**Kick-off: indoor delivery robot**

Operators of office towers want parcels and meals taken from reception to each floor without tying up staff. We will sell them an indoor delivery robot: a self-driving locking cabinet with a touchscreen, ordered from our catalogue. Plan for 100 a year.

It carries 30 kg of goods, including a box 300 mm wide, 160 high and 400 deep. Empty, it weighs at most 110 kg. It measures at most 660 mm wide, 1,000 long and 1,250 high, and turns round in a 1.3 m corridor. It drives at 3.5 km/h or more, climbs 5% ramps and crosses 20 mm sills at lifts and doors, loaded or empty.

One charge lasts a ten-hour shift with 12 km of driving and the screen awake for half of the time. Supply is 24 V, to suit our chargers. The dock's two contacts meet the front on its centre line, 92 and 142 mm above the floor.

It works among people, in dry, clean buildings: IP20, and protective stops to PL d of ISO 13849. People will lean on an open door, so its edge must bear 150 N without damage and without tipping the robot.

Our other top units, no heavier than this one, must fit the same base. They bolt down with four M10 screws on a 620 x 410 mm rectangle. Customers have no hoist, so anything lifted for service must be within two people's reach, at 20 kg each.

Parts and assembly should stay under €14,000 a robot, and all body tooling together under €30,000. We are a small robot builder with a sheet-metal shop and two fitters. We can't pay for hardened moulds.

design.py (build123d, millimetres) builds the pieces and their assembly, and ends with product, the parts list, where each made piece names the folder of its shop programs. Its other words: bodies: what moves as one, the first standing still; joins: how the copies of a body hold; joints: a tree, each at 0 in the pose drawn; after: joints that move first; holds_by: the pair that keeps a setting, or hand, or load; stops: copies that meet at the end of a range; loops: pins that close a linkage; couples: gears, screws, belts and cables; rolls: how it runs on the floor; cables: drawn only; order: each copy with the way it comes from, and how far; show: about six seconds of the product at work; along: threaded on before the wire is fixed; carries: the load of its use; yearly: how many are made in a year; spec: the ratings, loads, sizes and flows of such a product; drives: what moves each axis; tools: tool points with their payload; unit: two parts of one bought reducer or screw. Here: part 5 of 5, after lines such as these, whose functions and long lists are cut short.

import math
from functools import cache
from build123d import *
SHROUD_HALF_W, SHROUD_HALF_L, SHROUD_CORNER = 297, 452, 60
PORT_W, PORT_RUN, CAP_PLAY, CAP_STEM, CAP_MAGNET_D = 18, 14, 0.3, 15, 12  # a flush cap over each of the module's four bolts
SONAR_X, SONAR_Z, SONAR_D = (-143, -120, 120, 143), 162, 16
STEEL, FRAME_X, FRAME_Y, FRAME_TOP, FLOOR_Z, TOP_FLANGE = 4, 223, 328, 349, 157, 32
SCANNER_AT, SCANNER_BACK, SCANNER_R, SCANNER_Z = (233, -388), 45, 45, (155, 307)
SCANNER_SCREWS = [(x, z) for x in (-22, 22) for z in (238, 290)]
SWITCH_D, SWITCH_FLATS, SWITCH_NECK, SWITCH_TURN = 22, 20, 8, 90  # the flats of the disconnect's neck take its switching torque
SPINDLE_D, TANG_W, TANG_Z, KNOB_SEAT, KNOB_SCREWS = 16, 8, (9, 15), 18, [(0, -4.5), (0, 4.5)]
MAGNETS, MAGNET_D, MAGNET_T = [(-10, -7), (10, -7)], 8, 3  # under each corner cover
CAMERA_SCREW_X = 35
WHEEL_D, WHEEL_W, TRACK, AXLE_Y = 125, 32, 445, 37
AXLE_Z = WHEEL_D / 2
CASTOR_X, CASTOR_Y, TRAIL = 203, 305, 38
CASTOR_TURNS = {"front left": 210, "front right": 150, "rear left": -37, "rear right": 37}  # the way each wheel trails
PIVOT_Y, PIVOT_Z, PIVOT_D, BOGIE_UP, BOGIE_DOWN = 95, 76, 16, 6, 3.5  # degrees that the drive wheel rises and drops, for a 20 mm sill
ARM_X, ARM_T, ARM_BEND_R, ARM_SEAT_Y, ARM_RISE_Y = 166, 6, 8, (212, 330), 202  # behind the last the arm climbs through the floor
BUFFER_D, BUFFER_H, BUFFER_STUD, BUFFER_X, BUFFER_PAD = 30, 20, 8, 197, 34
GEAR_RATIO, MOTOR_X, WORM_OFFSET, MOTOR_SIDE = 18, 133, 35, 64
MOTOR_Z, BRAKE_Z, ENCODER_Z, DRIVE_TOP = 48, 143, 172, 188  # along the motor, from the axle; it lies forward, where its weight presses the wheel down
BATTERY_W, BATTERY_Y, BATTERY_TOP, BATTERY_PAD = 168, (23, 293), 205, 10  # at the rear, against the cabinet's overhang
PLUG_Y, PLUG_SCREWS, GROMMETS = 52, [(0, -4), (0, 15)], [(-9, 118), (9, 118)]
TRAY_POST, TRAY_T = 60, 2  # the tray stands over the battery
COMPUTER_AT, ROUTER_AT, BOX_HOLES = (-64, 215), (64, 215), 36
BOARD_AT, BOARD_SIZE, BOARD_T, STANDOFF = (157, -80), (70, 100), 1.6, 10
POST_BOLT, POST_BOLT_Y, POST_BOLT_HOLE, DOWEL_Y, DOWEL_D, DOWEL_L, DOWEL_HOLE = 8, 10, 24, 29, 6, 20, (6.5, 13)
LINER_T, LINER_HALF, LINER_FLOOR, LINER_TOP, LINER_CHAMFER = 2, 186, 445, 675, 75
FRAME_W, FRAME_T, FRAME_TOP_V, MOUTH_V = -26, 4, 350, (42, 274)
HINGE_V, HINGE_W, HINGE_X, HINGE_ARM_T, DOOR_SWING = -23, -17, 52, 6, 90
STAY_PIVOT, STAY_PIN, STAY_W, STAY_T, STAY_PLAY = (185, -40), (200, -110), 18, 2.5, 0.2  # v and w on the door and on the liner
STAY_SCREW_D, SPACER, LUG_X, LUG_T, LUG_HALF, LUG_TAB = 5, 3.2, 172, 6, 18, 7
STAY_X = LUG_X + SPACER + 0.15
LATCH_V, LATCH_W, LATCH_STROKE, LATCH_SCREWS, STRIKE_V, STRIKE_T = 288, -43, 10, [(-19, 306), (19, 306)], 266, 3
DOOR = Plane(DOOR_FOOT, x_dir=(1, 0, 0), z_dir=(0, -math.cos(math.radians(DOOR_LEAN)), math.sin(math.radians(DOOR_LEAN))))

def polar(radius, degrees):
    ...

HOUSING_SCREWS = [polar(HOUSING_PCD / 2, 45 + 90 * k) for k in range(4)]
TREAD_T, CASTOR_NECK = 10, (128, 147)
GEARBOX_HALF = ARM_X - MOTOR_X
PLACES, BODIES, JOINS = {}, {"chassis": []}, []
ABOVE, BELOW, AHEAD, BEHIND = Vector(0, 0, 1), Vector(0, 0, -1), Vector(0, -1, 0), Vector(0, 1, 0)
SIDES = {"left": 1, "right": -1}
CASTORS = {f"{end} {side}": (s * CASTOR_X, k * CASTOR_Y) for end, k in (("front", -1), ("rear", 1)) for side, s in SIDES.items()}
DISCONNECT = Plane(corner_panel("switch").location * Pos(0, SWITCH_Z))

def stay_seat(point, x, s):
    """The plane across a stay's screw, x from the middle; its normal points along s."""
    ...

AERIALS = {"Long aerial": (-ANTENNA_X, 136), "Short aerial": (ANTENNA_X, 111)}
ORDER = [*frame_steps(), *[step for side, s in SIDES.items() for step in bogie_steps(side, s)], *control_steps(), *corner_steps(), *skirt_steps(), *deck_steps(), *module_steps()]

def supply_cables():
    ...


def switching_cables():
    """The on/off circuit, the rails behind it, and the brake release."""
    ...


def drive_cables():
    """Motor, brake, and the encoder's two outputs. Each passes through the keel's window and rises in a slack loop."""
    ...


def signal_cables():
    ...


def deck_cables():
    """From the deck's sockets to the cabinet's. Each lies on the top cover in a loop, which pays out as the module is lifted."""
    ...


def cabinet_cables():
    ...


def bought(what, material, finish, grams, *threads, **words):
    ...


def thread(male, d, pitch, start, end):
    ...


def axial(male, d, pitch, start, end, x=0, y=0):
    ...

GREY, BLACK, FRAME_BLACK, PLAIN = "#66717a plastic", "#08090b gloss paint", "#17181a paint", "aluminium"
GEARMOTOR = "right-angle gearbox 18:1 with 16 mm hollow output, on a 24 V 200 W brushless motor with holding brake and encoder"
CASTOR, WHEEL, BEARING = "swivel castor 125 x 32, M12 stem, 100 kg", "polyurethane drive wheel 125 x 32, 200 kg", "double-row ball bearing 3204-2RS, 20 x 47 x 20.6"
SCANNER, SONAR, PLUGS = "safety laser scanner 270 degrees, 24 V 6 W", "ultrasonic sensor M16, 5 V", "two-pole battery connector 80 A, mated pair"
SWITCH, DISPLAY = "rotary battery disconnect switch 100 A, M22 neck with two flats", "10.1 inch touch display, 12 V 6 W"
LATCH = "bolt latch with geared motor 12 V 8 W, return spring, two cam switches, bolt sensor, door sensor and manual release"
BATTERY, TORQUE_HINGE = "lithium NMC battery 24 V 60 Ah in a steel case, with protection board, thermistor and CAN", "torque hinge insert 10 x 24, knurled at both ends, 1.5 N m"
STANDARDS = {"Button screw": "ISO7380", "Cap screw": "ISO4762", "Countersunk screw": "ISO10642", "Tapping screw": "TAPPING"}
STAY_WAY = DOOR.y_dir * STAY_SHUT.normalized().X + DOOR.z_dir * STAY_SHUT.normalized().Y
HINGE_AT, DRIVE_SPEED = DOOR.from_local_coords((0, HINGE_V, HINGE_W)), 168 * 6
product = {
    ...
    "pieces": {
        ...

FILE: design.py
        **{name: {"bought": f"{standard} {name.split()[-1]}"} for name in PLACES for kind, standard in STANDARDS.items() if name.startswith(kind)},
        "Castor nut": {"bought": "ISO7040 M12"},
        "Dowel": {"bought": f"ISO2338 {DOWEL_D}x{DOWEL_L}"},
        "Thin nut M6": {"bought": "ISO4035 M6"},
        "Magnet": {"bought": f"MAGNET {MAGNET_D}x{MAGNET_T}"},
        "Cap magnet": {"bought": f"MAGNET {CAP_MAGNET_D}x{MAGNET_T}"},
        **{f"Flange screw M4x{length}": bought(f"flanged button head screw M4 x {length}, ISO 7380-2, 10.9", "alloy steel 10.9", "blackened steel", grams, axial(True, 4, 0.7, 0, -length))
           for length, grams in ((10, 1.6), (16, 2.1))},
        "Terminal screw": bought("button head screw M4 x 8, brass, fitted dry", "brass", "brass", 1.3, axial(True, 4, 0.7, 0, -8)),
        "Spring washer": bought("spring lock washer M4, DIN 127 B, 4.1 x 7.6 x 0.9", "zinc steel", "zinc steel", 0.2),
        "Ring terminal": bought("bare ring terminal 4 mm2, M4, angled 90 degrees", "copper, tinned", "tin", 2),
        "Cable clip": bought("self-adhesive flat cable clip 26 x 5", "PA6", "white plastic", 1.2),
        "Cable tie": bought("cable tie 2.5 x 100, nylon, 80 N", "PA6", "black plastic", 0.1, flexible=True),
        **{f"Ring nut M{d}": bought(f"panel ring nut M{d} x 1", "brass", "nickel", grams, axial(False, d, 1, 0, height)) for d, height, grams in ((16, 3, 2), (19, 3, 3.3), (22, 4, 6.4))},
        "Hinge barrel": bought(TORQUE_HINGE, "steel", "zinc steel", 8),
        "Hinge shaft": bought(TORQUE_HINGE, "steel", "bright steel", 8),
        "Stay screw": bought("shoulder screw 5 x 6, M4, 12.9", "alloy steel 12.9", "blackened steel", 3.4, axial(True, 4, 0.7, -2, -8)),
        "Stay spacer": bought(f"nylon spacer 5.2 x 10 x {SPACER}", "PA6", "white plastic", 0.2),
        "Standoff": bought("male-female hexagon standoff M3 x 10 + 6, 5.5 across flats, brass", "brass", "brass", 2.2, axial(True, 3, 0.5, -0.75, -6), axial(False, 3, 0.5, STANDOFF, STANDOFF - 6)),
        "Tray post": bought(f"male-female hexagon standoff M4 x {TRAY_POST} + 6, 7 across flats, steel", "steel", "zinc steel", 20, axial(True, 4, 0.7, -1, -6), axial(False, 4, 0.7, TRAY_POST, TRAY_POST - 8)),
        "Bore circlip": bought("bore circlip DIN 472 47 x 1.75, groove 49.5 x 1.85", "spring steel", "blackened steel", 6.5),
        "Axle circlip": bought("shaft circlip DIN 471 20 x 1.2, groove 19 x 1.3", "spring steel", "blackened steel", 1.3),
        "Pivot bush": bought("flanged sintered bush 16 x 22 x 16, flange 28 x 3", "sintered bronze", "bronze", 24),
        "Key": bought("parallel key DIN6885 A 5 x 5 x 25, steel C45", "steel C45", "bright steel", 4.7),
        "Rubber buffer": bought("rubber buffer 30 x 20 with one M8 stud 10 mm, 45 Shore A, 110 N/mm", "rubber", "black rubber", 30, axial(True, BUFFER_STUD, 1.25, 0, 10)),
        "Frame grommet": bought(f"rubber grommet for a 12 mm hole, 12 x 8, {FRAME_T} mm panel", "rubber", "dark grey rubber", 1, flexible=True),
        "Blind grommet": bought(f"rubber grommet, blind, for a 12 mm hole, 12 x 8, {LINER_T} mm panel", "rubber", "dark grey rubber", 1, flexible=True),
        "Bearing outer ring": bought(BEARING, "bearing steel 100Cr6", "bright steel", 100),
        "Bearing inner ring": bought(BEARING, "bearing steel 100Cr6", "bright steel", 60),
        "Castor head": bought(CASTOR, "steel", "zinc steel", 190, axial(True, 12, 1.75, FLOOR_Z, FLOOR_Z + 23)),
        "Castor fork": bought(CASTOR, "steel", "#8f9ba6 paint", 520),
        "Castor wheel": bought(CASTOR, "polyurethane", "#7d8892 plastic", 400),
        "Wheel hub": bought(WHEEL, "aluminium", PLAIN, 320),
        "Drive tyre": bought(WHEEL, "polyurethane", "#2a6fc0 rubber", 140),
        "Gearbox case": bought(GEARMOTOR, "aluminium", PLAIN, 1300, *[thread(False, 6, 1, (s * GEARBOX_HALF, y, z), (s * (GEARBOX_HALF - 14), y, z)) for s in (1, -1) for y, z in HOUSING_SCREWS]),
        "Gearbox output": bought(GEARMOTOR, "steel", "bright steel", 530),
        "Motor rotor": bought(GEARMOTOR, "steel", "bright steel", 540),
        "Motor stator": bought(GEARMOTOR, "steel", "black paint", 1600),
        "Brake": bought(GEARMOTOR, "steel", "zinc steel", 480),
        "Encoder": bought(GEARMOTOR, "PA6", "black plastic", 60),
        "Scanner housing": bought(SCANNER, "aluminium", "#f2c200 paint", 1000, *[thread(False, 5, 0.8, (x, SCANNER_BACK, z), (x, SCANNER_BACK - 10, z)) for x, z in SCANNER_SCREWS]),
        "Scanner hood": bought(SCANNER, "PC", "#08090b gloss plastic", 200),
        "Depth camera": bought("stereo depth camera 90 x 25, USB 5 V 2 W", "aluminium", "#14171c paint", 75, *[axial(False, 3, 0.5, 0, 5, s * CAMERA_SCREW_X) for s in (1, -1)]),
        "Sonar": bought(SONAR, "brass", "nickel", 14, axial(True, SONAR_D, 1, 0, -20)),
        "Sonar face": bought(SONAR, "aluminium", "#30363c paint", 1),
        "Side sonar": bought("twin ultrasonic sensor module, 5 V", "ABS", "black plastic", 15),
        **{name: bought(f"rod aerial {length} mm, M6 bulkhead stud", "TPU", "black plastic", 18, axial(True, 6, 1, 0, -10)) for name, (_, length) in AERIALS.items()},
        "Battery": bought(BATTERY, "steel", "zinc steel", 12500, *[axial(False, 3, 0.5, BATTERY_TOP, BATTERY_TOP - 9, x, PLUG_Y - y) for x, y in PLUG_SCREWS]),
        "Battery plug": bought(PLUGS, "PC", "#5a78dc plastic", 45),
        "Harness plug": bought(PLUGS, "PC", "#5a78dc plastic", 45),
        "Charge socket": bought("two-pole charge socket 24 V 15 A", "PC", "#6b4226 plastic", 40),
        "Battery switch": bought(SWITCH, "PA6", "black plastic", 70, axial(True, SWITCH_D, 1, 0, SWITCH_NECK)),
        "Battery switch spindle": bought(SWITCH, "zinc", "zinc steel", 45, *[axial(False, 3, 0.5, TANG_Z[1], TANG_Z[1] - 7, x, y) for x, y in KNOB_SCREWS]),
        "Battery switch knob": bought(SWITCH, "PA6", "red plastic", 25),
        "Power button": bought("lit panel push button 19 mm, two poles 24 V 3 A, 12 V lamp, blue", "stainless steel 304", "#1a48b8 plastic", 25, axial(True, 19, 1, 0, -16)),
        "Reset button": bought("lit panel push button 19 mm, 24 V, yellow", "stainless steel 304", "#e8b820 plastic", 25, axial(True, 19, 1, 0, -16)),
        "Cabinet reset button": bought("lit panel push button 22 mm, 24 V, blue", "stainless steel 304", "#1a48b8 plastic", 35, axial(True, 22, 1, 0, -16)),
        "Brake release switch": bought("panel key switch 19 mm, 1 NO and 1 NC, 24 V 3 A", "stainless steel 304", "stainless steel", 35, axial(True, 19, 1, 0, -16)),
        "Stop button": bought("emergency stop button 22 mm, 40 mm head, twist release, 2 NC", "PA6", "red plastic", 56, axial(True, 22, 1, 0, -13)),
        "DIN rail": bought("top-hat rail 35 x 7.5, EN 60715", "steel", "zinc steel", 70),
        "Main breaker": bought("circuit breaker 32 A DC, curve C, clip-on", "PA6", "light grey plastic", 120),
        "Breaker": bought("circuit breaker 10 A DC, clip-on", "PA6", "light grey plastic", 120),
        "Charge breaker": bought("circuit breaker 20 A DC, clip-on", "PA6", "light grey plastic", 120),
        "Charge diode": bought("Schottky blocking diode 45 V 30 A on a heat sink, clip-on", "aluminium", "black paint", 130),
        "Latching relay": bought("latching relay 24 V, two poles of 16 A, set and reset coils, clip-on", "PA6", "light grey plastic", 170),
        "Precharge relay": bought("relay 24 V with 47 ohm precharge resistor, clip-on", "PA6", "light grey plastic", 90),
        "Terminal block": bought("distribution terminal block 80 A, 12 ways, clip-on", "PA6", "light grey plastic", 90),
        "Pack fuse": bought("fuse 14 x 51, 50 A gG, in its holder, clip-on", "PA6", "light grey plastic", 120),
        "Brake fuse": bought("fuse 10 x 38, 2 A gG, in its holder, clip-on", "PA6", "light grey plastic", 60),
        "Brake relay": bought("relay 24 V with four changeover contacts of 6 A and suppressor diodes, in its socket, clip-on", "PA6", "light grey plastic", 100),
        "End clamp": bought("screw-down end clamp for 35 mm top-hat rail, 9.5 wide", "PA6", "dark grey plastic", 15),
        "Solid-state relay": bought("solid-state relay 24 V DC 10 A, 12 V input, with transient protector, clip-on", "PA6", "dark grey plastic", 130),
        "Base converter": bought("DC converter 24 V to 12 V 5 A, clip-on", "PA6", "dark grey plastic", 220),
        "Safety controller": bought("safety controller 24 V 5 W, PL d, with two encoder inputs, clip-on", "PA6", "#f2c200 plastic", 450),
        "Contactor": bought("safety contactor 24 V DC coil of 8 W or less, 65 A DC, clip-on", "PA6", "light grey plastic", 860),
        "Motor controller": bought("two-channel motor controller 24 V, 2 x 30 A, with its own logic supply and brake outputs", "aluminium", "black paint", 450),
        "Audio amplifier": bought("class D audio amplifier 12 V, line input, for a 5 W loudspeaker of 8 ohm, clip-on", "PA6", "dark grey plastic", 80),
        "Loudspeaker": bought("warning loudspeaker 66 mm, 8 ohm, 5 W", "steel", "zinc steel", 138),
        **{name: bought(what, "aluminium", finish, grams, *[axial(False, 3, 0.5, 0, 6, 0, s * BOX_HOLES) for s in (1, -1)])
           for name, what, finish, grams in (("Computer", "compact computer 12 V 25 W", "dark grey paint", 650), ("Router", "dual-band router 24 V 5 W", "white plastic", 230))},
        "Cabinet computer": bought("fanless screen computer 12 V 15 W", "aluminium", "black paint", 750),
        "Cabinet converter": bought("fused DC converter 24 V to 12 V 5 A", "aluminium", PLAIN, 220),
        "Cabinet modem": bought("4G modem 12 V 4 W", "aluminium", "dark grey paint", 160),
        "Deck socket": bought("D-size panel socket with latch, keyed, 10 A", "zinc", "black paint", 22),
        "Deck plug": bought("latching right-angle plug for a D-size socket, keyed, 10 A", "PA6", "black plastic", 28),
        "Cabinet socket": bought("modular latching socket for power, stop lines, Ethernet, USB and coax, keyed, 10 A", "PA6", "dark grey plastic", 60),
        "Cabinet plug": bought("modular latching plug for power, stop lines, Ethernet, USB and coax, keyed, 10 A", "PA6", "dark grey plastic", 70),
        "Aerial socket": bought("coaxial bulkhead socket, M6", "brass", "gold", 4, axial(True, 6, 1, 0, -12)),
        "Earth pad": bought("self-adhesive earthing pad with stud", "copper", "copper", 6),
        "Side light strip": bought("RGB LED strip 12 V 5 W, 670 mm", "polyimide", "#19e070 plastic", 16),
        "End light strip": bought("RGB LED strip 12 V 3 W, 370 mm", "polyimide", "#19e070 plastic", 9),
        "Seam light": bought("edge-lit LED light blade 12 V 2 W", "acrylic", "#7be020 plastic", 25),
        "Grip light": bought("side-emitting LED strip 12 V 1.5 W", "PVC", "#7be020 plastic", 8),
        "Display glass": bought(DISPLAY, "glass", "#c08ae6 plastic", 220),
        "Display body": bought(DISPLAY, "steel", "black paint", 380),
        "Latch case": bought(LATCH, "steel", "zinc steel", 210),
        "Latch bolt": bought(LATCH, "steel", "bright steel", 40),
    },
    "bodies": BODIES,
    "joins": JOINS,
    "joints": [
        # The floor under its two wheels holds a bogie
        *[joint for side, s in SIDES.items() for joint in (
            {"name": f"{side} bogie", "type": "hinge", "on": "chassis", "moves": f"{side} bogie", "at": [s * ARM_X, PIVOT_Y, PIVOT_Z], "axis": [1, 0, 0], "range": [-BOGIE_UP, BOGIE_DOWN], "holds_by": "load"},
            {"name": f"{side} wheel", "type": "hinge", "on": f"{side} bogie", "moves": f"{side} wheel", "at": [s * TRACK / 2, AXLE_Y, AXLE_Z], "axis": [1, 0, 0]},
            {"name": f"{side} rotor", "type": "hinge", "on": f"{side} bogie", "moves": f"{side} rotor", "at": [s * MOTOR_X, AXLE_Y - MOTOR_Z, AXLE_Z + WORM_OFFSET], "axis": [0, -1, 0]})],
        *[joint for name, (x, y) in CASTORS.items() for dx, dy in [polar(1, CASTOR_TURNS[name])] for joint in (
            {"name": f"{name} swivel", "type": "hinge", "on": f"{name.split()[1]} bogie" if y > 0 else "chassis", "moves": f"{name} fork", "at": [x, y, CASTOR_NECK[1]], "axis": [0, 0, 1]},
            {"name": f"{name} castor", "type": "hinge", "on": f"{name} fork", "moves": f"{name} castor wheel", "at": [x + TRAIL * dx, y + TRAIL * dy, AXLE_Z], "axis": [dy, -dx, 0]})],
        {"name": "disconnect", "type": "hinge", "on": "chassis", "moves": "disconnect", "at": list(DISCONNECT.origin), "axis": list(DISCONNECT.z_dir), "range": [0, SWITCH_TURN],
         "holds_by": ["Battery switch-1", "Battery switch spindle-1"]},
        {"name": "latch", "type": "slide", "on": "chassis", "moves": "latch", "at": list(DOOR.from_local_coords((0, LATCH_V, LATCH_W))), "axis": list(DOOR.y_dir), "range": [0, LATCH_STROKE]},
        {"name": "door", "type": "hinge", "on": "chassis", "moves": "door", "at": list(HINGE_AT), "axis": [1, 0, 0], "range": [0, DOOR_SWING], "after": {"latch": LATCH_STROKE},
         "holds_by": ["Hinge barrel-1", "Hinge shaft-1"]},
        *[{"name": f"{side} stay", "type": "hinge", "on": "door", "moves": f"{side} stay", "at": list(stay_seat(STAY_PIVOT, s * STAY_X, s).origin), "axis": [1, 0, 0]} for side, s in SIDES.items()],
    ],
    "loops": [{"between": [f"{side} stay", "chassis"], "type": "slot", "at": list(stay_seat(STAY_PIN, s * STAY_X, s).origin), "axis": [1, 0, 0], "along": list(STAY_WAY)} for side, s in SIDES.items()],

    "stops": [*[{"joint": "door", "at": DOOR_SWING, "between": [f"Door stay-{k}", f"Stay screw-{k}"]} for k in (1, 2)], {"joint": "door", "at": 0, "between": ["Door panel-1", "Gasket-1"]},
              *[{"joint": f"{side} bogie", "at": at, "between": [f"{side.title()} bogie arm-1", f"Rubber buffer-{2 * k + n}"]} for k, side in enumerate(SIDES) for n, at in ((1, -BOGIE_UP), (2, BOGIE_DOWN))]],
    "couples": [{"follows": f"{side} rotor", "drive": f"{side} wheel", "ratio": GEAR_RATIO, "between": [f"Motor rotor-{k}", f"Gearbox output-{k}"], "unit": True} for k, side in enumerate(SIDES, 1)],
    # Wheels: 0.63 N m at 3000 rpm, through 18:1 at 80%.
    # Latch: 0.3 N m (0.6 stalled) at 60 rpm on an eccentric of 5. The gasket's 14 N and a hand's 30 on the dry bolt drag with 42 N, its spring with 3.
    "drives": [*[{"joint": f"{side} wheel", "by": [f"Motor stator-{k}", f"Motor rotor-{k}"], "rated": 9, "peak": 22, "speed": DRIVE_SPEED, "brake": True} for k, side in enumerate(SIDES, 1)],
               {"joint": "latch", "by": ["Latch case-1", "Latch bolt-1"], "rated": 60, "peak": 120, "speed": 20}],
    "rolls": {"along": list(AHEAD), "wheels": [[f"{side} wheel", f"Drive tyre-{k}"] for k, side in enumerate(SIDES, 1)]},
    "tools": [{"on": "Liner-1", "at": [0, -110, LINER_FLOOR], "payload_kg": 30}],
    "carries": [{"on": ["Liner-1"], "newtons": 300}],
    # 24 V battery rail: 60 Ah pack, plug (80 A), 50 A fuse beside the plug, disconnect switch, 32 A main breaker. Every 0 V lead ends on terminal block 2.
    #   Both motors at their peak and all else take 57 A. The controller allows that for 3 s; the breaker carries it for over 15 s, and 28 A rated for good.
    # 24 V drive rail: two 65 A contactors in series, then the motor controller's power stage; the precharge relay fills that before they close.
    #   Each 30 A channel has one motor (11 A rated, 26 A peak) and one brake (0.5 A to lift, 0.25 to hold). Each encoder (5 V) goes to it and to the safety controller.
    #   On a scanner's field the motors brake into the battery, and the safety controller watches them stand. A stop button, or a ramp that fails, opens the contactors after 0.6 s.
    # 24 V standby rail, 10 A, from breaker 1; it draws nothing. The power button's first pole sets the latching relay.
    # 24 V brake release, 1.1 A: its own 2 A fuse on the battery's side of the 50 A one, so that no trip stops it; it draws nothing until the key is turned.
    #   Both leads of each brake go to changeover contacts of the brake relay, which rest on that brake's output of the motor controller.
    #   The key opens the stop circuit and feeds the relay, which takes all four leads off the controller and then puts them on the key's 24 V and on terminal block 2.
    # 24 V control rail, 10 A: the latching relay's first pole and terminal block 1; safety controller (both scanners, stop and reset buttons, contactor and precharge coils),
    #   the motor controller's logic, router and converter. To switch off, the board reads the button's second pole, lets both computers shut down, and resets the relay by the solid-state relay.
    # 12 V platform rail, 5 A: computer (depth camera), audio amplifier (the computer's line output to the loudspeaker) and interface board (sonars, light band, power button and its lamp, solid-state relay, battery CAN).
    # 24 V deck rail, 10 A: breaker 2, the latching relay's second pole, the power socket, and the cabinet's plug.
    # Charging, 15 A: the pads and the charge socket each have their own blocking diode, so neither is live from the battery or from the other; then the 20 A breaker.
    # 12 V cabinet rail, 5 A: computer (display, camera), modem and lock board (latch 0.7 A, both door lights).
    #   The board's H-bridge runs the latch to its upper cam switch and brakes it there until the door has opened, then to its lower one. The robot drives only on door shut and bolt down.
    "cables": [*supply_cables(), *switching_cables(), *drive_cables(), *signal_cables(), *deck_cables(), *cabinet_cables()],
    "order": ORDER,
    "show": [{"light": True, "seconds": 0.2},
             {"move": {"roll": 150, **{f"{name} swivel": (90 - turn + 180) % 360 - 180 for name, turn in CASTOR_TURNS.items()}}, "seconds": 0.9},
             {"move": {"roll": 600, **{f"{name} castor": 412 for name in CASTORS}}, "seconds": 1.7},
             {"move": {"latch": LATCH_STROKE}, "seconds": 0.4}, {"move": {"door": DOOR_SWING}, "seconds": 1.4}, {"move": {"door": 0}, "seconds": 1.2}, {"move": {"latch": 0}, "seconds": 0.3}],
    "spec": {"grams": 96000, "size": [2 * SHROUD_HALF_W, 2 * SHROUD_HALF_L, 1110], "volts": 24, "ip": 20, "run_hours": 10,
             "loads": [{"joint": "door", "newtons": 150}]},
}
